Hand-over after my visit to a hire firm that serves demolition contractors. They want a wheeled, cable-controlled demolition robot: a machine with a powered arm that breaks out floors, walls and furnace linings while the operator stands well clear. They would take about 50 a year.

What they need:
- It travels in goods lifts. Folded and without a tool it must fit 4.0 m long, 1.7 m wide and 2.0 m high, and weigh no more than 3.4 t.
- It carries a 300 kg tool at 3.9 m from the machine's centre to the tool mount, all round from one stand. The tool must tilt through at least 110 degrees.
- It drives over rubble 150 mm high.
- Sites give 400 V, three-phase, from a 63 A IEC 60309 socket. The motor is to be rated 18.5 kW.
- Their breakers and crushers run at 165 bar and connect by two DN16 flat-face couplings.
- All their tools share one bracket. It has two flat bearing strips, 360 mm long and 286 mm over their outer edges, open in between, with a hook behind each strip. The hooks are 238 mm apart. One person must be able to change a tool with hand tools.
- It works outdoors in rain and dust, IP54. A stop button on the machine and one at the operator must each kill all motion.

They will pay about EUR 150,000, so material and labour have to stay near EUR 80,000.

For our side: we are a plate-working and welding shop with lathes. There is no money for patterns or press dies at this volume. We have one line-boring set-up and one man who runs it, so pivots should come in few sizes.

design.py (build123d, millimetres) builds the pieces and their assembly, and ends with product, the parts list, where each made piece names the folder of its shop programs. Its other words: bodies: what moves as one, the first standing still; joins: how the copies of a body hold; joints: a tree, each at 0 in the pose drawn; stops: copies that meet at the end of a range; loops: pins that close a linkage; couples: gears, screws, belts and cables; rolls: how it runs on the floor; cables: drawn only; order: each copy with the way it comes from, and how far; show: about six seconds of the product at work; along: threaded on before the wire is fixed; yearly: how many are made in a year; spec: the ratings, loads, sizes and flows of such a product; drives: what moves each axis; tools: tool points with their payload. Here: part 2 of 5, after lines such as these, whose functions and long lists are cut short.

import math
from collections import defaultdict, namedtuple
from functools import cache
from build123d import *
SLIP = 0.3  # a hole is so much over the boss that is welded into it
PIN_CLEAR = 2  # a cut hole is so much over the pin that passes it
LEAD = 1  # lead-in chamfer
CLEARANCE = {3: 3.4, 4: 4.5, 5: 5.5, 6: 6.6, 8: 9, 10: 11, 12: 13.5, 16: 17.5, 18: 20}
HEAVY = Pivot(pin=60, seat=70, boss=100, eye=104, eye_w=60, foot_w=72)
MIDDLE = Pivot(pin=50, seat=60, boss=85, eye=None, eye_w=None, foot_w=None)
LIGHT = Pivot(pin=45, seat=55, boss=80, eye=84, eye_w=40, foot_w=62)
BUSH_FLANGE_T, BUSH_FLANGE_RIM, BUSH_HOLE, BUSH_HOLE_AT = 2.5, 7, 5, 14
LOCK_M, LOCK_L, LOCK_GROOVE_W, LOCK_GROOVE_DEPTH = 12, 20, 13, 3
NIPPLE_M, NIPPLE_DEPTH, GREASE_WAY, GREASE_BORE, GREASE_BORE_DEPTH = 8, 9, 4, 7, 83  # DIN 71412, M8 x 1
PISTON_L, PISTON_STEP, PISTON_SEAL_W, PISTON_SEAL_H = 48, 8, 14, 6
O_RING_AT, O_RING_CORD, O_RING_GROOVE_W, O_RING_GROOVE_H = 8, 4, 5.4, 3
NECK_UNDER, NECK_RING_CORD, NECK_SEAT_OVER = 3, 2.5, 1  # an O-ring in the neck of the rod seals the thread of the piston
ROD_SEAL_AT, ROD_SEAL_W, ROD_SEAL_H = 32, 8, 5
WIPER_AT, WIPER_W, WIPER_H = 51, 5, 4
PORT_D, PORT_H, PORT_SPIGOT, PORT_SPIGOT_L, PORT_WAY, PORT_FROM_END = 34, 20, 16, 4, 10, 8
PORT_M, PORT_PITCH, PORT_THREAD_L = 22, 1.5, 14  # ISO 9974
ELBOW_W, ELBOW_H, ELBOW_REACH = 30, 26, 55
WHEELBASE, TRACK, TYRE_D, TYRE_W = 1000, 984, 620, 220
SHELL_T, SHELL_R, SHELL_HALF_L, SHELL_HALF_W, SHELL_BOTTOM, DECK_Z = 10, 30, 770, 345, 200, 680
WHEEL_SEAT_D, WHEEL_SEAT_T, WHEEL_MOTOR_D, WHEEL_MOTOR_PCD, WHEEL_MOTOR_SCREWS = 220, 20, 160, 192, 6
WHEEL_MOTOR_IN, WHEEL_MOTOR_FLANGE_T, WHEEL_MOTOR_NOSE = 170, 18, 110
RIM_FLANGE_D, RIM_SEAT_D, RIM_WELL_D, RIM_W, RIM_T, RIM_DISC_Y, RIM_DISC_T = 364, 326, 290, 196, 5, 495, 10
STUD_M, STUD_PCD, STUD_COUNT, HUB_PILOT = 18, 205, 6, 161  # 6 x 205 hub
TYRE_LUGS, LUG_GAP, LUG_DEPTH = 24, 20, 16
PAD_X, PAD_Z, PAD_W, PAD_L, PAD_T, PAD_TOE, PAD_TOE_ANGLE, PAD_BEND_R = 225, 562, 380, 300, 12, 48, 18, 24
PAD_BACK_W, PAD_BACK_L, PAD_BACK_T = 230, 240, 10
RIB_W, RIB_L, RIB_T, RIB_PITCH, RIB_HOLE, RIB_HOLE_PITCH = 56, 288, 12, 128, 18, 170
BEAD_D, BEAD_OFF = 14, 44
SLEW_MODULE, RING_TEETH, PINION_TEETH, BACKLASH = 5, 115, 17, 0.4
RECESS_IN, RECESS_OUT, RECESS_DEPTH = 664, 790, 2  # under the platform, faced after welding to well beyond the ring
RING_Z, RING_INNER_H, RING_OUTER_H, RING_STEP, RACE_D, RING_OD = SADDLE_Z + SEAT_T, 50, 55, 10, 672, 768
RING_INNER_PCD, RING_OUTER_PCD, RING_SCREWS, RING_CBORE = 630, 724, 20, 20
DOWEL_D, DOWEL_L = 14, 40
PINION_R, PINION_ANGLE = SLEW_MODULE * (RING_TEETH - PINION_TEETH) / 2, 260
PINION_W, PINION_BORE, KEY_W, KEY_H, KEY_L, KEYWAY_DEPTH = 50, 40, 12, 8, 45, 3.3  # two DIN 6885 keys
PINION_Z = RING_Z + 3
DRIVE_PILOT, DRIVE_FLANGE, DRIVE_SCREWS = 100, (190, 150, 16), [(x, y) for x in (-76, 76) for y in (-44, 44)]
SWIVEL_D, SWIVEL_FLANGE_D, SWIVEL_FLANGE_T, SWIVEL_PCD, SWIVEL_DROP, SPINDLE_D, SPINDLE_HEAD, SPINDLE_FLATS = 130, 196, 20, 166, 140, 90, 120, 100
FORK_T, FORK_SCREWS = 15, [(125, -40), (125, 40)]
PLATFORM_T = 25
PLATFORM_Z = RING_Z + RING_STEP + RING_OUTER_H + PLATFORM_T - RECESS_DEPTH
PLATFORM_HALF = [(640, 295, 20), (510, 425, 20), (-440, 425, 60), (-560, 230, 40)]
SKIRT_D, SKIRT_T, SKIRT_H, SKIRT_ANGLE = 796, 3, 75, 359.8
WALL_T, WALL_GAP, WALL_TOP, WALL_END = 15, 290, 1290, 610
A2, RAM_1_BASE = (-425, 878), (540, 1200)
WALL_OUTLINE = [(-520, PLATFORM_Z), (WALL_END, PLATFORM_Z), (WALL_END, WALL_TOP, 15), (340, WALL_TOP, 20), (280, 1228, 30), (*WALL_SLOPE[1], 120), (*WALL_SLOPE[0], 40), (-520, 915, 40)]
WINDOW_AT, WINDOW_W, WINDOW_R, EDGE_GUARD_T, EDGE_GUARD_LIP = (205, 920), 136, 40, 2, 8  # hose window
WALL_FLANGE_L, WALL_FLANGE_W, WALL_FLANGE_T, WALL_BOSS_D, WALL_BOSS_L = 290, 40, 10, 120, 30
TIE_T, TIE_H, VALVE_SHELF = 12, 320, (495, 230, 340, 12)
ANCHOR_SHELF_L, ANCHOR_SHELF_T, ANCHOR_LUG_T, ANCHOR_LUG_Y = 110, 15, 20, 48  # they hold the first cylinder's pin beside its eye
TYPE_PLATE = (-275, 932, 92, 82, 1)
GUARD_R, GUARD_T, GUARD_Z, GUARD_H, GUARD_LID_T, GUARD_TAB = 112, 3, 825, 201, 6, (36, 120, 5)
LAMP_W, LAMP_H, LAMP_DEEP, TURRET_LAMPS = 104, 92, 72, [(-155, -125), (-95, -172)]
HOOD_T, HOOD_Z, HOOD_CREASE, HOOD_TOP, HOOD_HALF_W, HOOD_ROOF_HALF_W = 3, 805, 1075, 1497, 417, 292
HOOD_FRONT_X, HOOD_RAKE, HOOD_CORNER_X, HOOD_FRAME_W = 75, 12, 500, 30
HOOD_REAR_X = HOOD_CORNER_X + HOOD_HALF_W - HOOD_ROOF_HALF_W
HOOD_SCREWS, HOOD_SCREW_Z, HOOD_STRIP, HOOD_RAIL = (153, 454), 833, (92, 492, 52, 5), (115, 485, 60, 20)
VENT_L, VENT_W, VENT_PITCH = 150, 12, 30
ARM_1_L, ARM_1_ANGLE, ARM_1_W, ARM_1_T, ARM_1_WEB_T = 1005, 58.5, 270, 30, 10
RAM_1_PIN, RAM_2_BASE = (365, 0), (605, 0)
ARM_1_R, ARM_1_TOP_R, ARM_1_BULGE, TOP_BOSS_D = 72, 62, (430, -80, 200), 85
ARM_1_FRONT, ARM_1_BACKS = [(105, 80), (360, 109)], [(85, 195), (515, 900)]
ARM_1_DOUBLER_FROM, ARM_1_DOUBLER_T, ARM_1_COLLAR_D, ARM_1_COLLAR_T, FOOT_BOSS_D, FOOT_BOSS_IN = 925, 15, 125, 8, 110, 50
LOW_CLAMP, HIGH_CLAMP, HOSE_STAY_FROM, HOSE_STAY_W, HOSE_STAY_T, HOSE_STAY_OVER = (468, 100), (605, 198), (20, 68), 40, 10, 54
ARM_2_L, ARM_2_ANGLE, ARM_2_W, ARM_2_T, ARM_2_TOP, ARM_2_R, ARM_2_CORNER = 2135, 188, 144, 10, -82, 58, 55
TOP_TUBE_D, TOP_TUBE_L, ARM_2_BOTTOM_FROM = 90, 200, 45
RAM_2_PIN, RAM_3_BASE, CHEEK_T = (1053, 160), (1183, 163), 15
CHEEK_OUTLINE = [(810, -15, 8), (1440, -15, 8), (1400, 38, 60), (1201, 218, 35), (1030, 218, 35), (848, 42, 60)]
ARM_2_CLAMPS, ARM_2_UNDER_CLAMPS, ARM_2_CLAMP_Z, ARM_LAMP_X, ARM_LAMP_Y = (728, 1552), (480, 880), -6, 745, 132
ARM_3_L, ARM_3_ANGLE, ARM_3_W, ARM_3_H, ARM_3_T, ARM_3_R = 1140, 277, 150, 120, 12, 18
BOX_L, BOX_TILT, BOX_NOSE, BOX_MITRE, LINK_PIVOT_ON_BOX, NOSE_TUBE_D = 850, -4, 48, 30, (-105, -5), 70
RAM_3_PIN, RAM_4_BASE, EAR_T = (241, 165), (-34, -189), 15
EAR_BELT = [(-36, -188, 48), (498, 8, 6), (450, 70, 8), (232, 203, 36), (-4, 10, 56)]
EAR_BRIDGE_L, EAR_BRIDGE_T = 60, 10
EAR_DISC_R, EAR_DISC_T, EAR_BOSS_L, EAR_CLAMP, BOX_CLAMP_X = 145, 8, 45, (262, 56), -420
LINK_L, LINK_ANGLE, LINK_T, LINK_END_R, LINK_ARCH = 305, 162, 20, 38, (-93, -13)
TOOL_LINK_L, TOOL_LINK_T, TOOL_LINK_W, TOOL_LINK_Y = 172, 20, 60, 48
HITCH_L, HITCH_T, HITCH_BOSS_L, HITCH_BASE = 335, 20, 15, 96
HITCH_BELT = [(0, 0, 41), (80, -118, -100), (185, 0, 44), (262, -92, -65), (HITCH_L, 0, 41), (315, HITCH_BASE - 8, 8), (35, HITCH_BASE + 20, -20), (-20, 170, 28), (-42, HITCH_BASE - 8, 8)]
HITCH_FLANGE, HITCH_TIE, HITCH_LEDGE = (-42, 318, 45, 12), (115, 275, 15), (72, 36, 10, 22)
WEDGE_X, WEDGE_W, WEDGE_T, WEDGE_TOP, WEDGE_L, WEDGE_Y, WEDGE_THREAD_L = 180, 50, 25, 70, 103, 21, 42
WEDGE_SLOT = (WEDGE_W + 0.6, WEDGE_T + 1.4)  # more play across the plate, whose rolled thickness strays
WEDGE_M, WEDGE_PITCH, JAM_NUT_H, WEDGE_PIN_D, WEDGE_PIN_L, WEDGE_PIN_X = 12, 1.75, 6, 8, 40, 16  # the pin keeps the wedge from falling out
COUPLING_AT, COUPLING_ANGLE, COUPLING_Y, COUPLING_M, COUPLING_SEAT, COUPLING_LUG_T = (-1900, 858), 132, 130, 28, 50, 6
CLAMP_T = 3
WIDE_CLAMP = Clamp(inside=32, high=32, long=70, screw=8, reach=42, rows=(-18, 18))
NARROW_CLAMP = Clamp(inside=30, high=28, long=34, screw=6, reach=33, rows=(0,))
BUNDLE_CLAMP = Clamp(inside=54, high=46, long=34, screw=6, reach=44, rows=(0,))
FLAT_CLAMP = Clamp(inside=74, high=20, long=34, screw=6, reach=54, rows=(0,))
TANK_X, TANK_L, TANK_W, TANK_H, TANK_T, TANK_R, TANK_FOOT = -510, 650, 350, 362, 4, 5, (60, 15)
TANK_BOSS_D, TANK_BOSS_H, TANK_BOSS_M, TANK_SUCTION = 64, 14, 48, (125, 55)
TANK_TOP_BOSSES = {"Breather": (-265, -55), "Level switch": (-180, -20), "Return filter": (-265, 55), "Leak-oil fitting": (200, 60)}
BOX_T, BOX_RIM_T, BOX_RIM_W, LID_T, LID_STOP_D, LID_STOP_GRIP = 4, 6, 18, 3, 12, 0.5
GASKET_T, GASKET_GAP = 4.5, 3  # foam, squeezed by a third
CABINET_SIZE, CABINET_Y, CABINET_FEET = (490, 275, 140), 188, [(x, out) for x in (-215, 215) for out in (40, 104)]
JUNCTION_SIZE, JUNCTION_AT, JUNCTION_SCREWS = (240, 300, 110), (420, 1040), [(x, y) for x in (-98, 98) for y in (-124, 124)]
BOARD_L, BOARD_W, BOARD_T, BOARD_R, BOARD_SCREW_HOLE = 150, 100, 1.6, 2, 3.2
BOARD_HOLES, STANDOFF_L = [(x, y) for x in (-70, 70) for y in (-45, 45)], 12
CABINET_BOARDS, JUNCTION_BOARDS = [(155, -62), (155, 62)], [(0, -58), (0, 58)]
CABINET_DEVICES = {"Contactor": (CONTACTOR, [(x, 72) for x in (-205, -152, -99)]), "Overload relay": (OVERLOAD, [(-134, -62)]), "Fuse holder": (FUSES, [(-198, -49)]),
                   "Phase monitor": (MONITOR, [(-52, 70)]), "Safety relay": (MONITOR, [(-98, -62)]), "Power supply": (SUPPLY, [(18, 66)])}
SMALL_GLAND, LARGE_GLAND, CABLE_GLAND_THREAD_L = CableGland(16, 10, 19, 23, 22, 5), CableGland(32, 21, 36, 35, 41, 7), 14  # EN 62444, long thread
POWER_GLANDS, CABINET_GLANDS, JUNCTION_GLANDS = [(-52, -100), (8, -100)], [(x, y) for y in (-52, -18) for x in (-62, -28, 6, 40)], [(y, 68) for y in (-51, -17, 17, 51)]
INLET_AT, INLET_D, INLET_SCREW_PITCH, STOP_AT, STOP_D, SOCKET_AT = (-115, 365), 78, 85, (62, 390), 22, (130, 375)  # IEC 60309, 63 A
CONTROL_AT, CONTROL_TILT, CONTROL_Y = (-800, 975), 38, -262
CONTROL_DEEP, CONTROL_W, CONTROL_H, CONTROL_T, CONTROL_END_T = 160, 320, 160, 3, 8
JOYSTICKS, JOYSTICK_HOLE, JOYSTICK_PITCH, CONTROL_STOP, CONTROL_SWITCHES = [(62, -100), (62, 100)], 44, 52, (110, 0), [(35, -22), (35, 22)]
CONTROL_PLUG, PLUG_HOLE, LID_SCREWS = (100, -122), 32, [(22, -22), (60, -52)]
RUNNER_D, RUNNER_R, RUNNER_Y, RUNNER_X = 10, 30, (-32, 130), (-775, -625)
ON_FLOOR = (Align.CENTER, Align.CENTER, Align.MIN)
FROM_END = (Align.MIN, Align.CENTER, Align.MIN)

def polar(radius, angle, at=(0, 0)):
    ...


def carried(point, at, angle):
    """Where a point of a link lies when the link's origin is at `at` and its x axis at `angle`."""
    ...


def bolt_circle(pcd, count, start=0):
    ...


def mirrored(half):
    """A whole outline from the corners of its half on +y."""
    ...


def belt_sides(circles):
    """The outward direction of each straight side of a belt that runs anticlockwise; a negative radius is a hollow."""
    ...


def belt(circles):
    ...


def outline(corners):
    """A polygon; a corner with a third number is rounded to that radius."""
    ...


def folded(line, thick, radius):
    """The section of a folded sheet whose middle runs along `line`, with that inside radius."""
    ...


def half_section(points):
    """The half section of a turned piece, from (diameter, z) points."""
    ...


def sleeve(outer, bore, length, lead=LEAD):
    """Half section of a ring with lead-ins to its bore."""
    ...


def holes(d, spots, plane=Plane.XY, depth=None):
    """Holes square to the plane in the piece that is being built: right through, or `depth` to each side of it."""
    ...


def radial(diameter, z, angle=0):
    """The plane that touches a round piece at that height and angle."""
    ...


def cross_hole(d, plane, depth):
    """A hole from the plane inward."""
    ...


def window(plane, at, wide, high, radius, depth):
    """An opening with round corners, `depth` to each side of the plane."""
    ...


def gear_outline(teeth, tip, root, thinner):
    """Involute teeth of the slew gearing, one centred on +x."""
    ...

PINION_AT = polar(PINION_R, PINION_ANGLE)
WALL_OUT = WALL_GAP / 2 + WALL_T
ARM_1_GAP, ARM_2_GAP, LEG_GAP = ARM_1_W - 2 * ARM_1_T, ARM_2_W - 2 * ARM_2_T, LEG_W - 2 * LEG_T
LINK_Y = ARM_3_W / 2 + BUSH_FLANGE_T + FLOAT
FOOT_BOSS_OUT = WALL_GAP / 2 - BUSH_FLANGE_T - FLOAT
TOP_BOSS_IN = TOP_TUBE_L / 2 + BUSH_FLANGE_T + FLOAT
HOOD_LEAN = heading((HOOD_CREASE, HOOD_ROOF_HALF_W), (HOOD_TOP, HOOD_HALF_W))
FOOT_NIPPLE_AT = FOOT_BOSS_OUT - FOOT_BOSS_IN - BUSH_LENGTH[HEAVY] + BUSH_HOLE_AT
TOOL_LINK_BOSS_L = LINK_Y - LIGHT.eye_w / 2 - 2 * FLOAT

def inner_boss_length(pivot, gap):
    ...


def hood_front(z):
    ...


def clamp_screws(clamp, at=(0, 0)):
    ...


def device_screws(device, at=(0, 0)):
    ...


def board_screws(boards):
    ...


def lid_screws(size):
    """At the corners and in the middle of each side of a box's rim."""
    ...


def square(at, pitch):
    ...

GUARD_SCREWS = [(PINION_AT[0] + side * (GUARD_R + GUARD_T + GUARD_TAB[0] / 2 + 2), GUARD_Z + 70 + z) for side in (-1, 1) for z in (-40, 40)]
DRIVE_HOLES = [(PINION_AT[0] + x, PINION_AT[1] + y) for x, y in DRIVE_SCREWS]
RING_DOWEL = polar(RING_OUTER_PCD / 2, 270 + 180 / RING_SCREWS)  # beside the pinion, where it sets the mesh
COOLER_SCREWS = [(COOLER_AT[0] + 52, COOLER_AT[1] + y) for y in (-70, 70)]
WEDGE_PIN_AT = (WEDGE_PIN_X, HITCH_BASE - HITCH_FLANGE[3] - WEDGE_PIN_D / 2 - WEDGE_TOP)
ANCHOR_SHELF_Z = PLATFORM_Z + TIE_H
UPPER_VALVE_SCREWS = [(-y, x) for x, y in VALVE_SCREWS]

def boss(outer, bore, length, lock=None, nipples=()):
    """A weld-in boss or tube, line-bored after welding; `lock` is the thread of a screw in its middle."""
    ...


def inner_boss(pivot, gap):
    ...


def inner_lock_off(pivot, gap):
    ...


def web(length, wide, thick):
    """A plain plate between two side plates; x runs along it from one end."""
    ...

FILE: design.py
def make_pad():
    """x runs along the leg, z into the ground; both ends are turned up."""
    toe = polar(PAD_TOE, -PAD_TOE_ANGLE, (PAD_L / 2, PAD_T / 2))
    with BuildPart() as pad:
        extrude(Plane.XZ * folded([(-toe[0], toe[1]), (-PAD_L / 2, PAD_T / 2), (PAD_L / 2, PAD_T / 2), toe], PAD_T, PAD_BEND_R), PAD_W / 2, both=True)
        fillet([e for e in pad.edges().filter_by(GeomType.LINE) if abs(e.length - PAD_T) < 0.01 and abs(e.center().X) > PAD_L / 2 + 30], 40)
    return pad.part


def make_pad_doubler():
    with BuildPart() as plate:
        with BuildSketch():
            RectangleRounded(PAD_BACK_L, PAD_BACK_W, 25)
        extrude(amount=PAD_BACK_T)
    return plate.part


def make_pad_rib():
    with BuildPart() as rib:
        with BuildSketch():
            RectangleRounded(RIB_L, RIB_W, 5)
            with GridLocations(RIB_HOLE_PITCH, 1, 2, 1):
                RectangleRounded(RIB_HOLE, RIB_HOLE, 2, mode=Mode.SUBTRACT)
        extrude(amount=RIB_T)
    return rib.part


def make_grip_bar():
    with BuildPart() as bar:
        Cylinder(BEAD_D / 2, RIB_L)
    return bar.part


# ======== Turret ========

def platform_blank():
    with BuildPart() as blank:
        extrude(outline(mirrored(PLATFORM_HALF)), PLATFORM_T)
        holes(SPINDLE_HEAD + 20, [(0, 0)])
        holes(DRIVE_PILOT, [PINION_AT])
    return blank.part


def make_platform():
    with BuildPart() as platform:
        add(platform_blank())
        revolve(half_section([(RECESS_IN, 0), (RECESS_OUT, 0), (RECESS_OUT, RECESS_DEPTH), (RECESS_IN, RECESS_DEPTH)]), mode=Mode.SUBTRACT)
        holes(CLEARANCE[16], bolt_circle(RING_OUTER_PCD, RING_SCREWS))
        holes(DOWEL_D, [RING_DOWEL])
        holes(12, DRIVE_HOLES)
        holes(10, FORK_SCREWS + COOLER_SCREWS)
    return platform.part


def make_skirt():
    with BuildPart() as skirt:
        revolve(half_section([(SKIRT_D, 0), (SKIRT_D + 2 * SKIRT_T, 0), (SKIRT_D + 2 * SKIRT_T, SKIRT_H), (SKIRT_D, SKIRT_H)]), revolution_arc=SKIRT_ANGLE)
    return skirt.part


def make_turret_wall():
    with BuildPart() as wall:
        extrude(outline(WALL_OUTLINE), WALL_T)
        holes(HEAVY.pin + PIN_CLEAR, [A2, RAM_1_BASE])
        window(Plane.XY, WINDOW_AT, WINDOW_W, WINDOW_W, WINDOW_R, WALL_T)
        holes(8, GUARD_SCREWS + [(JUNCTION_AT[0] + x, JUNCTION_AT[1] + z) for x, z in JUNCTION_SCREWS])
    return wall.part


def make_wall_flange():
    return web(WALL_FLANGE_L, WALL_FLANGE_W, WALL_FLANGE_T)


def make_wall_boss():
    return boss(WALL_BOSS_D, HEAVY.pin, WALL_BOSS_L)


def make_anchor_boss():
    return inner_boss(HEAVY, WALL_GAP)


def make_wall_tie():
    return web(TIE_H, WALL_GAP, TIE_T)


def make_anchor_shelf():
    """x runs forward from the end of the walls."""
    with BuildPart() as shelf:
        add(web(ANCHOR_SHELF_L, WALL_GAP, ANCHOR_SHELF_T))
        holes(36, [(WALL_END - RAM_1_BASE[0], 0)])  # for the grease gun
    return shelf.part


def make_anchor_lug():
    """Cradles an anchor boss between the two shelves."""
    low, rear = ANCHOR_SHELF_Z + ANCHOR_SHELF_T, WALL_END - 6
    with BuildPart() as lug:
        extrude(outline([(RAM_1_BASE[0], low), (rear, low), (rear, WALL_TOP), (RAM_1_BASE[0], WALL_TOP)]), ANCHOR_LUG_T)
        holes(HEAVY.boss + SLIP, [RAM_1_BASE])
    return lug.part


def make_valve_shelf():
    with BuildPart() as shelf:
        Box(*VALVE_SHELF[1:], align=ON_FLOOR)
        holes(CLEARANCE[10], [(x, y) for x, y in UPPER_VALVE_SCREWS])
    return shelf.part


def make_hood_rail():
    start, end, high, thick = HOOD_RAIL
    with BuildPart() as rail:
        extrude(outline([(start, PLATFORM_Z), (end, PLATFORM_Z), (end, PLATFORM_Z + high, 10), (start, PLATFORM_Z + high, 10)]), thick)
        holes(10, [(x, HOOD_SCREW_Z) for x in HOOD_SCREWS])
    return rail.part


def make_type_plate():
    with BuildPart() as plate:
        with BuildSketch():
            RectangleRounded(*TYPE_PLATE[2:4], 3)
        extrude(amount=TYPE_PLATE[4])
    return plate.part


def make_swivel_fork():
    """Turns the swivel's spindle with the turret."""
    jaw = SPINDLE_FLATS / 2 + 0.5
    with BuildPart() as fork:
        extrude(outline(mirrored([(SPINDLE_HEAD / 2 + 6, jaw, 5), (-40, jaw, 3), (-40, jaw + 32, 10), (110, jaw + 32, 30), (150, 55, 15)])), FORK_T)
        holes(CLEARANCE[10], FORK_SCREWS)
    return fork.part


def make_pinion():
    pitch_r = SLEW_MODULE * PINION_TEETH / 2
    with BuildPart() as pinion:
        extrude(gear_outline(PINION_TEETH, pitch_r + SLEW_MODULE, pitch_r - 1.25 * SLEW_MODULE, BACKLASH / 2), PINION_W)
        fillet([e for e in pinion.edges().filter_by(Axis.Z) if math.hypot(e.center().X, e.center().Y) < pitch_r - SLEW_MODULE], 0.52 * SLEW_MODULE)
        holes(PINION_BORE, [(0, 0)])
        chamfer([e for e in pinion.edges().filter_by(GeomType.CIRCLE) if e.is_closed], LEAD / 2)
        Box(PINION_BORE + 2 * KEYWAY_DEPTH, KEY_W, PINION_W, align=ON_FLOOR, mode=Mode.SUBTRACT)
    return pinion.part


def make_pinion_washer():
    with BuildPart() as washer:
        Cylinder(PINION_BORE / 2 + 8, 6, align=ON_FLOOR)
        holes(CLEARANCE[12], [(0, 0)])
    return washer.part


def guard_reach():
    return -WALL_OUT - PINION_AT[1]


def make_drive_guard():
    middle = GUARD_R + GUARD_T / 2
    with BuildPart() as guard:
        with BuildSketch():
            for radius, mode in ((GUARD_R + GUARD_T, Mode.ADD), (GUARD_R, Mode.SUBTRACT)):
                with Locations((0, middle)):
                    SlotCenterToCenter(2 * middle, 2 * radius, rotation=90, mode=mode)
            with Locations((0, guard_reach())):
                Rectangle(4 * middle, 4 * middle, align=(Align.CENTER, Align.MIN), mode=Mode.SUBTRACT)
        extrude(amount=GUARD_H)
    return guard.part


def make_guard_lid():
    """Also the shelf for the two turret lamps."""
    rim, back, slot = GUARD_R + GUARD_T + 4, guard_reach() - 1, 62
    with BuildPart() as lid:
        extrude(outline([(rim, back, 5), (slot, back, 5), (slot, -slot, 50), (-slot, -slot, 50), (-slot, back, 5), (-rim, back, 5), (-rim, -60, 20), (-185, -105, 15), (-175, -150, 15), (-90, -205, 15), (-35, -rim, 20), (rim, -rim, 105)]), GUARD_LID_T)
        holes(CLEARANCE[8], TURRET_LAMPS)
    return lid.part


def make_guard_tab():
    with BuildPart() as tab:
        Box(*GUARD_TAB, align=ON_FLOOR)
        holes(CLEARANCE[8], [(2, -40), (2, 40)])
    return tab.part


def hood_side():
    """The left side; its inner face stands at y = -HOOD_HALF_W and leans in above the crease."""
    radius = 2 * HOOD_T
    setback = radius * math.tan(math.radians(HOOD_LEAN / 2))
    crease, slant = HOOD_CREASE - setback, math.hypot(HOOD_TOP - HOOD_CREASE, HOOD_HALF_W - HOOD_ROOF_HALF_W) - setback
    front = hood_front(HOOD_CREASE)
    bend = Axis((0, radius - HOOD_HALF_W, crease), (-1, 0, 0))
    lower = Plane(origin=(0, -HOOD_HALF_W, 0), x_dir=(1, 0, 0), z_dir=(0, -1, 0))
    with BuildPart() as side:
        extrude(lower * outline([(HOOD_FRONT_X, HOOD_Z), (HOOD_CORNER_X, HOOD_Z), (HOOD_CORNER_X, crease), (front, crease)]), HOOD_T)
        revolve(side.faces().sort_by(Axis.Z)[-1], bend, HOOD_LEAN)
        extrude((lower * outline([(front, crease), (HOOD_CORNER_X, crease), (HOOD_REAR_X, crease + slant), (hood_front(HOOD_TOP), crease + slant)])).rotate(bend, HOOD_LEAN), HOOD_T)
        holes(CLEARANCE[10], [(x, HOOD_SCREW_Z) for x in HOOD_SCREWS], Plane.XZ)
    return side.part


def make_hood_left_side():
    return hood_side()


def make_hood_right_side():
    with BuildPart() as side:
        add(mirror(hood_side(), Plane.XZ, mode=Mode.PRIVATE))
    return side.part


def make_hood_corner():
    wide = math.hypot(HOOD_REAR_X - HOOD_CORNER_X, HOOD_HALF_W - HOOD_ROOF_HALF_W)
    with BuildPart() as facet:
        extrude(outline([(0, HOOD_Z), (wide, HOOD_Z), (wide, HOOD_TOP - 2.5), (wide - 1, HOOD_TOP - 2.5), (0, HOOD_CREASE)]), HOOD_T)
    return facet.part


def make_hood_back():
    with BuildPart() as back:
        with BuildSketch():
            Rectangle(2 * HOOD_ROOF_HALF_W, HOOD_TOP - HOOD_Z, align=(Align.CENTER, Align.MIN))
            with Locations((0, 240)), GridLocations(2 * HOOD_ROOF_HALF_W - VENT_L - 60, VENT_PITCH, 2, 11):
                SlotOverall(VENT_L, VENT_W, mode=Mode.SUBTRACT)
        extrude(amount=HOOD_T)
    return back.part


def make_hood_roof():
    return web(HOOD_REAR_X - hood_front(HOOD_TOP), 2 * HOOD_ROOF_HALF_W, HOOD_T)


def make_hood_frame():
    """Stiffens the open front."""
    crease, top = ((z - HOOD_Z) / math.cos(math.radians(HOOD_RAKE)) for z in (HOOD_CREASE, HOOD_TOP))
    half = [(HOOD_ROOF_HALF_W, top), (HOOD_HALF_W, crease), (HOOD_HALF_W, 0), (HOOD_HALF_W - HOOD_FRAME_W, 0), (HOOD_HALF_W - HOOD_FRAME_W, crease - 4), (HOOD_ROOF_HALF_W - HOOD_FRAME_W + 8, top - HOOD_FRAME_W, 10)]
    with BuildPart() as frame:
        extrude(outline([*half, *((-c[0], *c[1:]) for c in reversed(half))]), HOOD_T)
    return frame.part


def make_hood_strip():
    start, end, high, thick = HOOD_STRIP
    with BuildPart() as strip:
        extrude(outline([(x, z, 3) for x, z in [(start, HOOD_Z + 3), (end, HOOD_Z + 3), (end, HOOD_Z + 3 + high), (start, HOOD_Z + 3 + high)]]), thick)
        holes(CLEARANCE[10], [(x, HOOD_SCREW_Z) for x in HOOD_SCREWS])
    return strip.part


# ======== First arm ========

ARM_1_BELT = [(0, 0, ARM_1_R), (ARM_1_L, 0, ARM_1_TOP_R), ARM_1_BULGE]


def make_first_arm_plate():
    with BuildPart() as plate:
        extrude(belt(ARM_1_BELT), ARM_1_T)
        holes(FOOT_BOSS_D + SLIP, [(0, 0)])
        holes(HEAVY.boss + SLIP, [RAM_1_PIN, RAM_2_BASE])
        holes(TOP_BOSS_D + SLIP, [(ARM_1_L, 0)])
    return plate.part


def make_first_arm_front():
    return web(math.dist(*ARM_1_FRONT), ARM_1_GAP, ARM_1_WEB_T)


def make_first_arm_lower_back():
    return web(ARM_1_BACKS[0][1] - ARM_1_BACKS[0][0], ARM_1_GAP, ARM_1_WEB_T)


def make_first_arm_upper_back():
    return web(ARM_1_BACKS[1][1] - ARM_1_BACKS[1][0], ARM_1_GAP, ARM_1_WEB_T)


def make_first_arm_doubler():
    rim = ARM_1_TOP_R - 4
    with BuildPart() as doubler:
        extrude(belt([(0, 0, rim), (ARM_1_DOUBLER_FROM - ARM_1_L, rim + 2, 5), (ARM_1_DOUBLER_FROM - ARM_1_L, 4 - rim, 5)]), ARM_1_DOUBLER_T)
        holes(TOP_BOSS_D + SLIP, [(0, 0)])
    return doubler.part


def make_foot_boss():
    return boss(FOOT_BOSS_D, HEAVY.seat, FOOT_BOSS_OUT - FOOT_BOSS_IN, nipples=[FOOT_NIPPLE_AT])


def make_top_boss():
    return boss(TOP_BOSS_D, HEAVY.pin, ARM_1_W / 2 + ARM_1_DOUBLER_T - TOP_BOSS_IN)


def make_collar_boss():
    """Goes in from outside; its collar lies on the side plate below z = 0."""
    length, bore = inner_boss_length(HEAVY, ARM_1_W), HEAVY.pin
    with BuildPart() as collar:
        revolve(half_section([(bore + 2 * LEAD, -ARM_1_COLLAR_T), (ARM_1_COLLAR_D - 8, -ARM_1_COLLAR_T), (ARM_1_COLLAR_D, 4 - ARM_1_COLLAR_T), (ARM_1_COLLAR_D, 0), (HEAVY.boss, 0), (HEAVY.boss, length),
                              (bore + 2 * LEAD, length), (bore, length - LEAD), (bore, LEAD - ARM_1_COLLAR_T)]))
        cross_hole(LOCK_M, radial(HEAVY.boss, ARM_1_W / 2 - inner_lock_off(HEAVY, ARM_1_W)), HEAVY.boss / 2)
    return collar.part


def hose_stay(start, clamp_at):
    (x, z), half = clamp_at, HOSE_STAY_W / 2
    with BuildPart() as bar:
        extrude(outline([(x - half, start, 8), (x + half, start, 8), (x + half, z + HOSE_STAY_OVER, 8), (x - half, z + HOSE_STAY_OVER, 8)]), HOSE_STAY_T)
        holes(BUNDLE_CLAMP.screw, clamp_screws(BUNDLE_CLAMP, clamp_at))
    return bar.part


def make_low_hose_stay():
    return hose_stay(HOSE_STAY_FROM[0], LOW_CLAMP)


def make_high_hose_stay():
    return hose_stay(HOSE_STAY_FROM[1], HIGH_CLAMP)


# ======== Second arm ========

ARM_2_BELT = [(0, 0, ARM_2_R), (ARM_2_CORNER + 4, ARM_2_TOP + 2 * ARM_2_T, 2 * ARM_2_T), (ARM_2_L - ARM_2_CORNER - 4, ARM_2_TOP + 2 * ARM_2_T, 2 * ARM_2_T), (ARM_2_L, 0, ARM_2_R)]


def make_second_arm_web():
    with BuildPart() as plate:
        extrude(belt(ARM_2_BELT), ARM_2_T)
        holes(TOP_TUBE_D + SLIP, [(0, 0)])
        holes(MIDDLE.boss + SLIP, [(ARM_2_L, 0)])
        holes(WIDE_CLAMP.screw, [spot for x in ARM_2_CLAMPS for spot in clamp_screws(WIDE_CLAMP, (x, ARM_2_CLAMP_Z))])
    return plate.part


def make_second_arm_top():
    """Its ends are folded down toward the two pivot tubes."""
    slope, z = belt_sides(ARM_2_BELT)[0] + 90, ARM_2_TOP + ARM_2_T / 2
    corner = (ARM_2_BELT[1][0] - 1.5 * ARM_2_T * math.tan(math.radians(abs(slope) % 360 / 2)), z)
    tip = polar(-62, slope, corner)
    with BuildPart() as plate:
        extrude(Plane.XZ * folded([tip, corner, (ARM_2_L - corner[0], z), (ARM_2_L - tip[0], tip[1])], ARM_2_T, 2 * ARM_2_T), ARM_2_GAP / 2, both=True)
    return plate.part


def make_second_arm_bottom():
    with BuildPart() as plate:
        add(web(ARM_2_L - 2 * ARM_2_BOTTOM_FROM, ARM_2_GAP, ARM_2_T))
        holes(FLAT_CLAMP.screw, [spot for x in ARM_2_UNDER_CLAMPS for spot in clamp_screws(FLAT_CLAMP, (x - ARM_2_BOTTOM_FROM, 0))])
    return plate.part


def make_top_tube():
    return boss(TOP_TUBE_D, HEAVY.seat, TOP_TUBE_L, nipples=[BUSH_HOLE_AT, TOP_TUBE_L - BUSH_HOLE_AT])


def make_elbow_tube():
    return boss(MIDDLE.boss, MIDDLE.seat, ARM_2_W, nipples=[ARM_2_W / 2])


def make_cheek():
    with BuildPart() as cheek:
        extrude(outline(CHEEK_OUTLINE), CHEEK_T)
        holes(HEAVY.pin + PIN_CLEAR, [RAM_2_PIN])
        holes(LIGHT.pin + PIN_CLEAR, [RAM_3_BASE])
    return cheek.part


def make_large_cheek_boss():
    return inner_boss(HEAVY, ARM_2_W)


def make_small_cheek_boss():
    return inner_boss(LIGHT, ARM_2_W)


def make_lamp_bracket():
    with BuildPart() as bracket:
        extrude(outline([(-25, 45), (25, 45), (25, ARM_LAMP_Y + 22, 15), (-25, ARM_LAMP_Y + 22, 15)]), GUARD_LID_T)
        holes(CLEARANCE[8], [(0, ARM_LAMP_Y)])
    return bracket.part


# ======== Third arm, links and hitch ========

def make_third_arm_box():
    """A hollow section along x; the hitch pivot is its origin."""
    with BuildPart() as box:
        with BuildSketch(Plane.YZ.offset(-BOX_L)):
            RectangleRounded(ARM_3_W, ARM_3_H, ARM_3_R)
            RectangleRounded(ARM_3_W - 2 * ARM_3_T, ARM_3_H - 2 * ARM_3_T, ARM_3_R - ARM_3_T, mode=Mode.SUBTRACT)
        extrude(amount=BOX_L + 2 * BOX_NOSE)
        split(bisect_by=Plane(origin=(BOX_NOSE, 0, 0), z_dir=(math.cos(math.radians(BOX_MITRE)), 0, math.sin(math.radians(BOX_MITRE)))), keep=Keep.BOTTOM)
        holes(NOSE_TUBE_D + SLIP, [(0, 0), LINK_PIVOT_ON_BOX], Plane.XZ)
        holes(NARROW_CLAMP.screw, clamp_screws(NARROW_CLAMP, (BOX_CLAMP_X, 0)), Plane.XZ)
    return box.part

def box_cap(long):
    with BuildPart() as plate:
        with BuildSketch():
            RectangleRounded(long - ARM_3_T, ARM_3_W - ARM_3_T, ARM_3_R - ARM_3_T / 2)
        extrude(amount=GUARD_LID_T)
        holes(8, [(0, 0)])  # vent
    return plate.part


def make_box_top_cap():
    return box_cap(ARM_3_H)


def make_box_nose_cap():
    return box_cap(ARM_3_H / math.cos(math.radians(BOX_MITRE)))


def make_nose_tube():
    return boss(NOSE_TUBE_D, LIGHT.seat, ARM_3_W)


def make_ear():
    with BuildPart() as ear:
        extrude(belt(EAR_BELT), EAR_T)
        holes(MIDDLE.boss + SLIP, [(0, 0)])
        holes(LIGHT.pin + PIN_CLEAR, [RAM_3_PIN, RAM_4_BASE])
        holes(NARROW_CLAMP.screw, clamp_screws(NARROW_CLAMP, EAR_CLAMP))
    return ear.part


def make_ear_doubler():
    with BuildPart() as disc:
        extrude(belt([(x, z, r - 3) for x, z, r in EAR_BELT]), EAR_DISC_T)
        Cylinder(EAR_DISC_R, EAR_DISC_T, align=ON_FLOOR, mode=Mode.INTERSECT)
        holes(MIDDLE.boss + SLIP, [(0, 0)])
    return disc.part


def make_ear_bridge():
    """Ties the two ears over the tilt cylinder's eye."""
    return web(EAR_BRIDGE_L, ARM_3_W + 2 * EAR_T, EAR_BRIDGE_T)


def make_elbow_boss():
    return boss(MIDDLE.boss, MIDDLE.pin, EAR_BOSS_L)


def make_ear_boss():
    return inner_boss(LIGHT, ARM_3_W)


def make_coupling_lug():
    foot = COUPLING_Y - ARM_3_W / 2
    with BuildPart() as lug:
        extrude(belt([(0, 0, 24), (15, foot, 0), (-15, foot, 0)]), COUPLING_LUG_T)
        holes(COUPLING_M + 1, [(0, 0)])
    return lug.part


def make_arched_link():
    over, under = LINK_ARCH
    with BuildPart() as link:
        with BuildSketch():
            with BuildLine():
                back = ThreePointArc(polar(LINK_END_R, -129), (LINK_L / 2, over), polar(LINK_END_R, -51, (LINK_L, 0)))
                belly = ThreePointArc(polar(LINK_END_R, 53), (LINK_L / 2, under), polar(LINK_END_R, 127, (LINK_L, 0)))
                ThreePointArc(back @ 0, (-LINK_END_R, 0), belly @ 0)
                ThreePointArc(back @ 1, (LINK_L + LINK_END_R, 0), belly @ 1)
            make_face()
        extrude(amount=LINK_T)
        holes(LIGHT.pin, [(0, 0), (LINK_L, 0)])
    return link.part


def make_tool_link_plate():
    with BuildPart() as plate:
        Box(TOOL_LINK_L, TOOL_LINK_W, TOOL_LINK_T, align=FROM_END)
        holes(LIGHT.boss + SLIP, [(0, 0), (TOOL_LINK_L, 0)])
    return plate.part


def make_tool_link_boss():
    return boss(LIGHT.boss, LIGHT.seat, TOOL_LINK_BOSS_L, nipples=[LIGHT.eye_w / 2])


def make_tool_link_tube():
    return boss(LIGHT.boss, LIGHT.seat, ARM_3_W)


def make_hitch_plate():
    with BuildPart() as plate:
        extrude(belt(HITCH_BELT), HITCH_T)
        holes(LIGHT.pin + PIN_CLEAR, [(0, 0), (HITCH_L, 0)])
    return plate.part


def make_hitch_boss():
    return boss(LIGHT.boss - 6, LIGHT.pin, HITCH_BOSS_L)


def make_hitch_tie():
    return web(HITCH_TIE[1] - HITCH_TIE[0], 2 * LINK_Y, HITCH_TIE[2])


def make_hitch_flange():
    """The tool's bracket bears on it; the slot guides the wedge."""
    start, end, wide, thick = HITCH_FLANGE
    with BuildPart() as flange:
        extrude(outline([(start, 0), (end, 0), (end - 25, wide, 15), (start + 25, wide, 15)]), thick)
        with Locations((WEDGE_X, WEDGE_Y)):
            Box(*WEDGE_SLOT, thick, align=ON_FLOOR, mode=Mode.SUBTRACT)
    return flange.part


def make_hitch_ledge():
    """The head of the wedge's screw pushes against it."""
    long, wide, thick, _ = HITCH_LEDGE
    with BuildPart() as ledge:
        extrude(outline([(-long / 2, 0), (long / 2, 0), (long / 2, wide, 15), (-long / 2, wide, 15)]), thick)
    return ledge.part


def make_lock_wedge():
    """Jacked into the hook of the tool's bracket by running its screw out; the jam nut keeps it there."""
    with BuildPart() as wedge:
        extrude(outline([(-WEDGE_W / 2, 0), (WEDGE_W / 2, 0), (WEDGE_W / 2, WEDGE_L, 8), (WEDGE_W / 2 - 22, WEDGE_L, 8), (-WEDGE_W / 2, WEDGE_L / 2)]), WEDGE_T)
        cross_hole(WEDGE_M, Plane(origin=(0, 0, WEDGE_T / 2), z_dir=(0, -1, 0)), WEDGE_THREAD_L)
        holes(WEDGE_PIN_D, [WEDGE_PIN_AT])
    return wedge.part


def hose_clamp(clamp):
    """A strap over hoses that run along x. They slide in it, and draw on their loops as the arm opens."""
    foot, leg, top = clamp.reach + 1.6 * clamp.screw, (clamp.inside + CLAMP_T) / 2, clamp.high + CLAMP_T / 2
    with BuildPart() as strap:
        extrude(Plane.YZ * folded([(-foot, CLAMP_T / 2), (-leg, CLAMP_T / 2), (-leg, top), (leg, top), (leg, CLAMP_T / 2), (foot, CLAMP_T / 2)], CLAMP_T, CLAMP_T), clamp.long / 2, both=True)
        holes(CLEARANCE[clamp.screw], clamp_screws(clamp))
    return strap.part


def make_wide_clamp():
    return hose_clamp(WIDE_CLAMP)


def make_narrow_clamp():
    return hose_clamp(NARROW_CLAMP)


def make_bundle_clamp():
    return hose_clamp(BUNDLE_CLAMP)


def make_flat_clamp():
    return hose_clamp(FLAT_CLAMP)


# ======== Tank and boxes ========

def channel(wide, high, thick, radius):
    """Section of a trough, open to +y, by its outer sizes."""
    side = (wide - thick) / 2
    return folded([(-side, high), (-side, thick / 2), (side, thick / 2), (side, high)], thick, radius)


def channel_end(wide, high, thick, radius):
    """The plate that fills the end of such a trough."""
    side = wide / 2 - thick
    return outline([(-side, high), (-side, thick, radius + 0.3), (side, thick, radius + 0.3), (side, high)])


def make_tank_trough():
    with BuildPart() as trough:
        extrude(Plane.XZ * channel(TANK_L, TANK_H - TANK_T, TANK_T, TANK_R), TANK_W / 2, both=True)
        holes(TANK_BOSS_M + 2, [TANK_SUCTION], Plane.YZ)
    return trough.part


def make_tank_side():
    with BuildPart() as side:
        extrude(channel_end(TANK_L, TANK_H - TANK_T, TANK_T, TANK_R), TANK_T)
    return side.part


def make_tank_top():
    with BuildPart() as top:
        Box(TANK_L - TANK_T, TANK_W, TANK_T, align=ON_FLOOR)
        holes(TANK_BOSS_M + 2, TANK_TOP_BOSSES.values())
    return top.part


def make_tank_foot():
    with BuildPart() as foot:
        Box(TANK_FOOT[0], TANK_FOOT[0], TANK_FOOT[1], align=ON_FLOOR)
        holes(10, [(0, 0)])
    return foot.part


def make_tank_boss():
    with BuildPart() as socket:
        revolve(sleeve(TANK_BOSS_D, TANK_BOSS_M, TANK_BOSS_H, 0.5))
    return socket.part


def box_trough(size):
    """Back, top and bottom of a sealed box; the back lies on z = 0."""
    wide, high, deep = size
    with BuildPart() as trough:
        extrude(Plane.YZ * channel(high, deep - BOX_RIM_T, BOX_T, BOX_T), wide / 2, both=True)
    return trough.part


def box_end(size, glands=()):
    with BuildPart() as end:
        extrude(channel_end(size[1], size[2] - BOX_RIM_T, BOX_T, BOX_T), BOX_T)
        if glands:
            holes(SMALL_GLAND.thread + 0.5, glands)
    return end.part


def lid_plate(size, thick, hole, ring=False):
    """The outline that a box's rim, gasket and lid share."""
    wide, high, _ = size
    with BuildPart() as plate:
        with BuildSketch():
            RectangleRounded(wide + 2 * BOX_RIM_W, high + 2 * BOX_RIM_W, 12)
            if ring:
                RectangleRounded(wide - 2 * BOX_T, high - 2 * BOX_T, BOX_T, mode=Mode.SUBTRACT)
        extrude(amount=thick)
        holes(hole, lid_screws(size))
    return plate.part


def make_cabinet():
    with BuildPart() as cabinet:
        add(box_trough(CABINET_SIZE))
        holes(4, [spot for device, spots in CABINET_DEVICES.values() for at in spots for spot in device_screws(device, at)])
        holes(3, board_screws(CABINET_BOARDS))
        holes(LARGE_GLAND.thread + 0.5, POWER_GLANDS)
        holes(SMALL_GLAND.thread + 0.5, CABINET_GLANDS)
        holes(CLEARANCE[10], CABINET_FEET, Plane.XZ.offset(CABINET_SIZE[1] / 2), 2 * BOX_T)
    return cabinet.part


def make_cabinet_end():
    return box_end(CABINET_SIZE)


def make_cabinet_rim():
    return lid_plate(CABINET_SIZE, BOX_RIM_T, 6, ring=True)


def make_cabinet_gasket():
    return lid_plate(CABINET_SIZE, GASKET_T, LID_STOP_D - LID_STOP_GRIP, ring=True)


def make_cabinet_lid():
    return lid_plate(CABINET_SIZE, LID_T, CLEARANCE[6])


def make_junction_box():
    with BuildPart() as box:
        add(box_trough(JUNCTION_SIZE))
        holes(CLEARANCE[8], JUNCTION_SCREWS)
        holes(3, board_screws(JUNCTION_BOARDS))
    return box.part


def make_junction_box_end():
    return box_end(JUNCTION_SIZE, JUNCTION_GLANDS)


def make_junction_box_rim():
    return lid_plate(JUNCTION_SIZE, BOX_RIM_T, 6, ring=True)


def make_junction_box_gasket():
    return lid_plate(JUNCTION_SIZE, GASKET_T, LID_STOP_D - LID_STOP_GRIP, ring=True)


def make_junction_box_lid():
    return lid_plate(JUNCTION_SIZE, LID_T, CLEARANCE[6])


def make_driver_board():
    """Eight proportional outputs, commanded over CAN."""
    with BuildPart() as board:
        with BuildSketch():
            RectangleRounded(BOARD_L, BOARD_W, BOARD_R)
        extrude(amount=BOARD_T)
        holes(BOARD_SCREW_HOLE, BOARD_HOLES)
    return board.part


def make_control_box():
    """The panel lies at z = 0, the front wall at x = 0."""
    with BuildPart() as box:
        extrude(Plane.XZ * Pos(CONTROL_DEEP / 2, -CONTROL_H) * channel(CONTROL_DEEP, CONTROL_H - CONTROL_T, CONTROL_T, 2 * CONTROL_T), CONTROL_W / 2, both=True)
        holes(PLUG_HOLE + 1, [CONTROL_PLUG])
        holes(CLEARANCE[4], square(CONTROL_PLUG, PLUG_HOLE))
    return box.part


def make_control_box_end():
    with BuildPart() as end:
        extrude(Pos(CONTROL_DEEP / 2, -CONTROL_H) * channel_end(CONTROL_DEEP, CONTROL_H - CONTROL_T, CONTROL_T, 2 * CONTROL_T), CONTROL_END_T)
        holes(5, LID_SCREWS)
    return end.part


def make_control_panel():
    side = (CONTROL_W + CONTROL_T) / 2
    with BuildPart() as panel:
        extrude(Plane.YZ * folded([(-side - 0.2, -105), (-side - 0.2, CONTROL_T / 2), (side + 0.2, CONTROL_T / 2), (side + 0.2, -105)], CONTROL_T, CONTROL_T), CONTROL_DEEP)
        extrude(Plane.XZ * outline([(30, -106), (100, -32), (CONTROL_DEEP + 1, -32), (CONTROL_DEEP + 1, -106)]), CONTROL_W, both=True, mode=Mode.SUBTRACT)
        holes(CLEARANCE[5], LID_SCREWS, Plane.XZ)
        holes(JOYSTICK_HOLE + 1, JOYSTICKS)
        holes(CLEARANCE[4], [spot for at in JOYSTICKS for spot in square(at, JOYSTICK_PITCH)])
        holes(STOP_D + 0.3, [CONTROL_STOP, *CONTROL_SWITCHES])
    return panel.part


def make_panel_gasket():
    with BuildPart() as gasket:
        Box(CONTROL_DEEP, CONTROL_W - 2, GASKET_T, align=FROM_END)
        window(Plane.XY, (CONTROL_DEEP / 2, 0), CONTROL_DEEP - 16, CONTROL_W - 22, 6, GASKET_T)
    return gasket.part


def make_strap_lug():
    with BuildPart() as lug:
        extrude(outline([(105, -70, 5), (135, -75, 5), (212, -25, 8), (212, 12, 8), (180, 8, 5), (168, -38)]), CONTROL_T)
        window(Plane.XY, (198, -8), 8, 24, 3, CONTROL_T)
    return lug.part


def runner_line():
    """The hoop that the control box stands on, from its front wall down to the deck and up to its bottom."""
    front, rear = RUNNER_X
    foot = DECK_Z + RUNNER_D / 2
    start, end = carried((0, -100), CONTROL_AT, CONTROL_TILT), carried((45, -CONTROL_H), CONTROL_AT, CONTROL_TILT)
    return [start, polar(-(start[0] - front) / math.cos(math.radians(CONTROL_TILT)), CONTROL_TILT, start), (front, foot), (rear, foot), polar((rear - end[0]) / math.sin(math.radians(CONTROL_TILT)), CONTROL_TILT - 90, end), end]


def make_runner():
    with BuildPart() as runner:
        with BuildLine() as path:
            FilletPolyline(*runner_line(), radius=RUNNER_R)
        with BuildSketch(Plane(origin=path.line @ 0, z_dir=path.line % 0)):
            Circle(RUNNER_D / 2)
        sweep()
    return runner.part


# ======== Bought parts, modelled by their outsides ========

def thread(d, pitch, start, end, male=False):
    return {"male": male, "d": d, "pitch": pitch, "from": list(start), "to": list(end)}


SCREW_HEADS = {"ISO4762": {10: (16, 10, 8), 12: (18, 12, 10), 16: (24, 16, 14)}, "ISO4017": {6: (10, 4), 8: (13, 5.3), 10: (16, 6.4), 12: (18, 7.5)}, "ISO7045": {3: (5.6, 2.4), 4: (8, 3.1), 5: (9.5, 3.7)}}


def hexagon(flats, z, high):
    with BuildSketch() as nut:
        RegularPolygon(flats / 2, 6, major_radius=False)
    extrude(Plane.XY.offset(z) * nut.sketch, high)


def drum(d, z0, z1, mode=Mode.ADD, at=(0, 0), plane=Plane.XY):
    with Locations(plane.location * Pos(*at, min(z0, z1))):
        Cylinder(d / 2, abs(z1 - z0), align=ON_FLOOR, mode=mode)


def block(size, at=(0, 0, 0), mode=Mode.ADD):
    with Locations(at):
        Box(*size, align=ON_FLOOR, mode=mode)


def make_screw(standard, d, length):
    head = SCREW_HEADS[standard][d]
    with BuildPart() as screw:
        drum(d, -length, 0)
        if standard == "ISO4017":
            hexagon(head[0], 0, head[1])
        else:
            drum(head[0], 0, head[1])
            chamfer(screw.edges().sort_by(Axis.Z)[-1], d / 10 if standard == "ISO4762" else d / 4)
        if standard == "ISO4762":
            with BuildSketch(Plane.XY.offset(head[1])):
                RegularPolygon(head[2] / 2, 6, major_radius=False)
            extrude(amount=-0.55 * d, mode=Mode.SUBTRACT)
    return screw.part


def make_flange_bolt(d, length, flats, high, flange, edge):
    with BuildPart() as bolt:
        drum(d, -length, 0)
        drum(flange, 0, edge)
        hexagon(flats, 0, high)
    return bolt.part


def make_lock_screw():
    with BuildPart() as screw:
        drum(LOCK_M, -LOCK_L, 0)
        chamfer(screw.edges().sort_by(Axis.Z)[0], 0.6)
        with BuildSketch():
            RegularPolygon(3, 6, major_radius=False)
        extrude(amount=-7.8, mode=Mode.SUBTRACT)
    return screw.part


def make_hex_nut(d, flats, high, collar=0):
    with BuildPart() as nut:
        hexagon(flats, 0, high)
        if collar:
            drum(collar, 0, high / 4)
        holes(d, [(0, 0)])
    return nut.part


def make_round_nut(size):
    with BuildPart() as nut:
        revolve(half_section([(size.thread, 0), (size.outer, 0), (size.outer, size.thick - 2), (size.outer - 6, size.thick), (size.thread, size.thick)]))
        with PolarLocations(size.outer / 2, 4):
            Box(5, 6, size.thick, align=ON_FLOOR, mode=Mode.SUBTRACT)
    return nut.part


def make_grease_nipple():
    with BuildPart() as nipple:
        revolve(half_section([(0, -5.5), (NIPPLE_M, -5.5), (NIPPLE_M, 0), (5, 0), (5, 6), (6.5, 8), (4, 10.5), (0, 10.5)]))
        hexagon(9, 0, 3)
    return nipple.part


def seal_ring(bore, outer, wide):
    with BuildPart() as seal:
        drum(outer, 0, wide)
        holes(bore, [(0, 0)])
    return seal.part


def make_rod_seal(ram):
    return seal_ring(ram.rod - 0.3 * ROD_SEAL_H, ram.rod + 2 * ROD_SEAL_H, ROD_SEAL_W - 1)


def make_wiper(ram):
    return seal_ring(ram.rod - 0.3 * WIPER_H, ram.rod + 2 * WIPER_H, WIPER_W - 1)


def make_piston_seal(ram):
    return seal_ring(ram.bore - 2 * PISTON_SEAL_H, ram.bore + 0.3 * PISTON_SEAL_H, PISTON_SEAL_W - 1)


def make_o_ring(ram):
    with BuildPart() as ring:
        Torus(ram.bore / 2 - O_RING_GROOVE_H + O_RING_CORD / 2, O_RING_CORD / 2)
    return ring.part


def make_neck_o_ring(ram):
    with BuildPart() as ring:
        Torus((ram.tail - NECK_UNDER + NECK_RING_CORD) / 2, NECK_RING_CORD / 2)
    return ring.part


def make_port_elbow():
    with BuildPart() as elbow:
        drum(PORT_M, -PORT_THREAD_L, 0)
        drum(ELBOW_W, 0, ELBOW_H - 5)
        hexagon(22, ELBOW_H - 5, 5)
        drum(20, 0, ELBOW_REACH, at=(0, 11), plane=Plane.YZ)
        drum(PORT_WAY, -PORT_THREAD_L, 17, Mode.SUBTRACT)
        drum(PORT_WAY - 1, 0, ELBOW_REACH, Mode.SUBTRACT, (0, 11), Plane.YZ)
    return elbow.part


def make_hose_coupling():
    with BuildPart() as coupling:
        revolve(half_section([(0, 0), (COUPLING_M - 1, 0), (COUPLING_M - 1, 25), (COUPLING_M, 25), (COUPLING_M, COUPLING_SEAT), (34, COUPLING_SEAT), (34, 95), (42, 98), (42, 125), (30, 130), (0, 130)]))
        hexagon(36, COUPLING_SEAT, 16)
    return coupling.part


def make_wheel_motor():
    """z runs outward from its seat."""
    with BuildPart() as motor:
        revolve(half_section([(0, -WHEEL_MOTOR_IN), (WHEEL_MOTOR_D - 30, -WHEEL_MOTOR_IN), (WHEEL_MOTOR_D - 20, -100), (WHEEL_MOTOR_D - 4, -95), (WHEEL_MOTOR_D - 4, -22), (WHEEL_MOTOR_D - 0.1, -20), (WHEEL_MOTOR_D - 0.1, 0),
                              (WHEEL_SEAT_D, 0), (WHEEL_SEAT_D, WHEEL_MOTOR_FLANGE_T), (150, WHEEL_MOTOR_FLANGE_T), (135, WHEEL_MOTOR_NOSE), (80, WHEEL_MOTOR_NOSE), (80, 0), (0, 0)]))
        holes(CLEARANCE[12], bolt_circle(WHEEL_MOTOR_PCD, WHEEL_MOTOR_SCREWS, 30))
    return motor.part


HUB_FACE = RIM_DISC_Y - SHELL_HALF_W - WHEEL_SEAT_T
STUD_L = RIM_DISC_T + 28


def hub(nose):
    with BuildPart() as output:
        revolve(half_section([(0, 0.5), (79.9, 0.5), (79.9, WHEEL_MOTOR_NOSE + 0.5), (245, WHEEL_MOTOR_NOSE + 0.5), (245, HUB_FACE), (HUB_PILOT - 0.3, HUB_FACE), (HUB_PILOT - 0.3, HUB_FACE + 14), *((d, HUB_FACE + z) for d, z in nose)]))
        for at in bolt_circle(STUD_PCD, STUD_COUNT):
            drum(STUD_M, HUB_FACE, HUB_FACE + STUD_L, at=at)
        holes(22, bolt_circle(WHEEL_MOTOR_PCD, WHEEL_MOTOR_SCREWS, 30))  # for the key of the motor's screws
    return output.part


def make_front_hub():
    return hub([(150, 22), (116, 22), (108, 52), (46, 52), (46, 58), (24, 58), (24, 66), (0, 66)])


def make_rear_hub():
    return hub([(130, 14), (125, 20), (96, 20), (56, 72), (42, 72), (42, 98), (36, 102), (0, 102)])


def make_rim():
    """z = 0 is the middle of the wheel."""
    half, disc = RIM_W / 2, RIM_DISC_Y - TRACK / 2
    outer = [(RIM_WELL_D, 35), (RIM_SEAT_D, 55), (RIM_SEAT_D, half - 12), (RIM_FLANGE_D - 10, half - 8), (RIM_FLANGE_D, half - 3), (RIM_FLANGE_D, half)]
    inner = [(RIM_FLANGE_D - 12, half), (RIM_SEAT_D - 2 * RIM_T, half - 9), (RIM_SEAT_D - 2 * RIM_T, 58), (RIM_WELL_D - 2 * RIM_T, 38)]
    with BuildPart() as rim:
        revolve(half_section([*outer, *inner, (RIM_WELL_D - 2 * RIM_T, disc + RIM_DISC_T), (HUB_PILOT, disc + RIM_DISC_T), (HUB_PILOT, disc), (RIM_WELL_D - 2 * RIM_T, disc), *((d, -z) for d, z in reversed([*outer, *inner]))]))
        holes(CLEARANCE[STUD_M], bolt_circle(STUD_PCD, STUD_COUNT))
        drum(34, disc, disc + RIM_DISC_T, Mode.SUBTRACT, polar(120, 30))  # for the valve
    return rim.part


def make_tyre():
    crown, half, bead = TYRE_D / 2, TYRE_W / 2, RIM_W / 2
    side = [(RIM_SEAT_D / 2, bead - 12), (RIM_FLANGE_D / 2 - 5, bead - 8), (RIM_FLANGE_D / 2, bead - 3), (RIM_FLANGE_D / 2 + 14, bead + 3), (228, half + 2, 90), (crown - 10, half - 14, 22), (crown, 35, 250)]
    groove = outline([(crown - LUG_DEPTH, -6), (crown + 5, -6), (crown + 5, half + 12), (crown - 54, half + 12), (crown - 46, half - 16), (crown - 24, half - 30)])
    with BuildPart() as tyre:
        revolve(Plane.XZ * outline(mirrored(side)))
        cutter = extrude(Plane.XZ * groove, LUG_GAP / 2, both=True, mode=Mode.PRIVATE)
        add([Rot(0, 0, 360 * (k + 0.25 + flip / 2) / TYRE_LUGS) * Rot(180 * flip + 14, 0, 0) * cutter for k in range(TYRE_LUGS) for flip in (0, 1)], mode=Mode.SUBTRACT)
    return tyre.part


def make_slew_ring_inner():
    pitch_r = SLEW_MODULE * RING_TEETH / 2
    with BuildPart() as ring:
        revolve(half_section([(0, 0), (RACE_D, 0), (RACE_D, 20), (RACE_D + 20, 30), (RACE_D, 40), (RACE_D, RING_INNER_H), (0, RING_INNER_H)]))
        extrude(Rot(0, 0, PINION_ANGLE) * gear_outline(RING_TEETH, pitch_r + 1.25 * SLEW_MODULE, pitch_r - 0.8 * SLEW_MODULE, -BACKLASH / 2), RING_INNER_H, mode=Mode.SUBTRACT)
        with Locations(*((x, y, RING_INNER_H) for x, y in bolt_circle(RING_INNER_PCD, RING_SCREWS))):
            CounterBoreHole(CLEARANCE[16] / 2, 13, RING_CBORE)
    return ring.part


def make_slew_ring_outer():
    bore, top = RACE_D + 0.2, RING_STEP + RING_OUTER_H
    with BuildPart() as ring:
        revolve(half_section([(bore, RING_STEP), (RING_OD, RING_STEP), (RING_OD, top), (bore, top), (bore, 40), (bore + 20, 30), (bore, 20)]))
        holes(16, bolt_circle(RING_OUTER_PCD, RING_SCREWS), Plane.XY.offset(top), 34)
        holes(DOWEL_D, [RING_DOWEL], Plane.XY.offset(top), DOWEL_L - PLATFORM_T + RECESS_DEPTH + 3)
    return ring.part


def make_dowel(d, length):
    with BuildPart() as dowel:
        drum(d, 0, length)
        chamfer(dowel.edges().filter_by(GeomType.CIRCLE), d / 10)
    return dowel.part


def make_slew_drive():
    """Planetary stage, brake and orbital motor; z = 0 is the platform's top."""
    with BuildPart() as drive:
        with BuildSketch():
            RectangleRounded(*DRIVE_FLANGE[:2], 28)
        extrude(amount=DRIVE_FLANGE[2])
        revolve(half_section([(50, -22), (DRIVE_PILOT - 2, -22), (DRIVE_PILOT - 0.1, -21), (DRIVE_PILOT - 0.1, 1), (136, 1), (136, 140), (120, 146), (120, 190), (92, 194), (92, 285), (82, 290), (0, 290), (0, 40), (50, 40)]))
        block((30, 60, 50), (48, 0, 236))
        drum(50, -22, 40, Mode.SUBTRACT)
        holes(CLEARANCE[12], DRIVE_SCREWS)
    return drive.part


def key_slot(z, deep):
    with BuildSketch() as slot:
        SlotOverall(KEY_L, KEY_W)
    return extrude(radial(PINION_BORE - 10, z) * slot.sketch, deep, mode=Mode.PRIVATE)


def make_slew_drive_shaft():
    """z = 0 is the pinion's lower face."""
    with BuildPart() as shaft:
        drum(PINION_BORE - 0.03, 1, PINION_W)
        drum(49.9, PINION_W, PLATFORM_Z - PINION_Z + 39.5)
        holes(12, [(0, 0)], depth=32)
        add([Rot(0, 0, turn) * key_slot(PINION_W / 2, KEY_H) for turn in (0, 180)], mode=Mode.SUBTRACT)
    return shaft.part


def make_key():
    with BuildPart() as key:
        add(key_slot(0, KEY_H))
    return key.part


def make_swivel_body():
    with BuildPart() as body:
        drum(SWIVEL_D, -SWIVEL_DROP, 70)
        drum(SWIVEL_FLANGE_D, 0, SWIVEL_FLANGE_T)
        drum(SPINDLE_D, 20 - SWIVEL_DROP, 70, Mode.SUBTRACT)
        drum(SPINDLE_D + 16, 20 - SWIVEL_DROP, 30 - SWIVEL_DROP, Mode.SUBTRACT)
        holes(CLEARANCE[10], bolt_circle(SWIVEL_PCD, 4, 45))
    return body.part


def make_swivel_spindle():
    with BuildPart() as spindle:
        drum(SPINDLE_D - 0.1, 20.5 - SWIVEL_DROP, 70.5)
        drum(SPINDLE_D + 15, 20.5 - SWIVEL_DROP, 29.5 - SWIVEL_DROP)
        drum(SPINDLE_HEAD, 70.5, 215)
        for side in (-1, 1):
            block((SPINDLE_HEAD, 20, 120), (0, side * (SPINDLE_FLATS / 2 + 10), 100), Mode.SUBTRACT)
        drum(SPINDLE_D, 215, 290)  # the slip ring
    return spindle.part
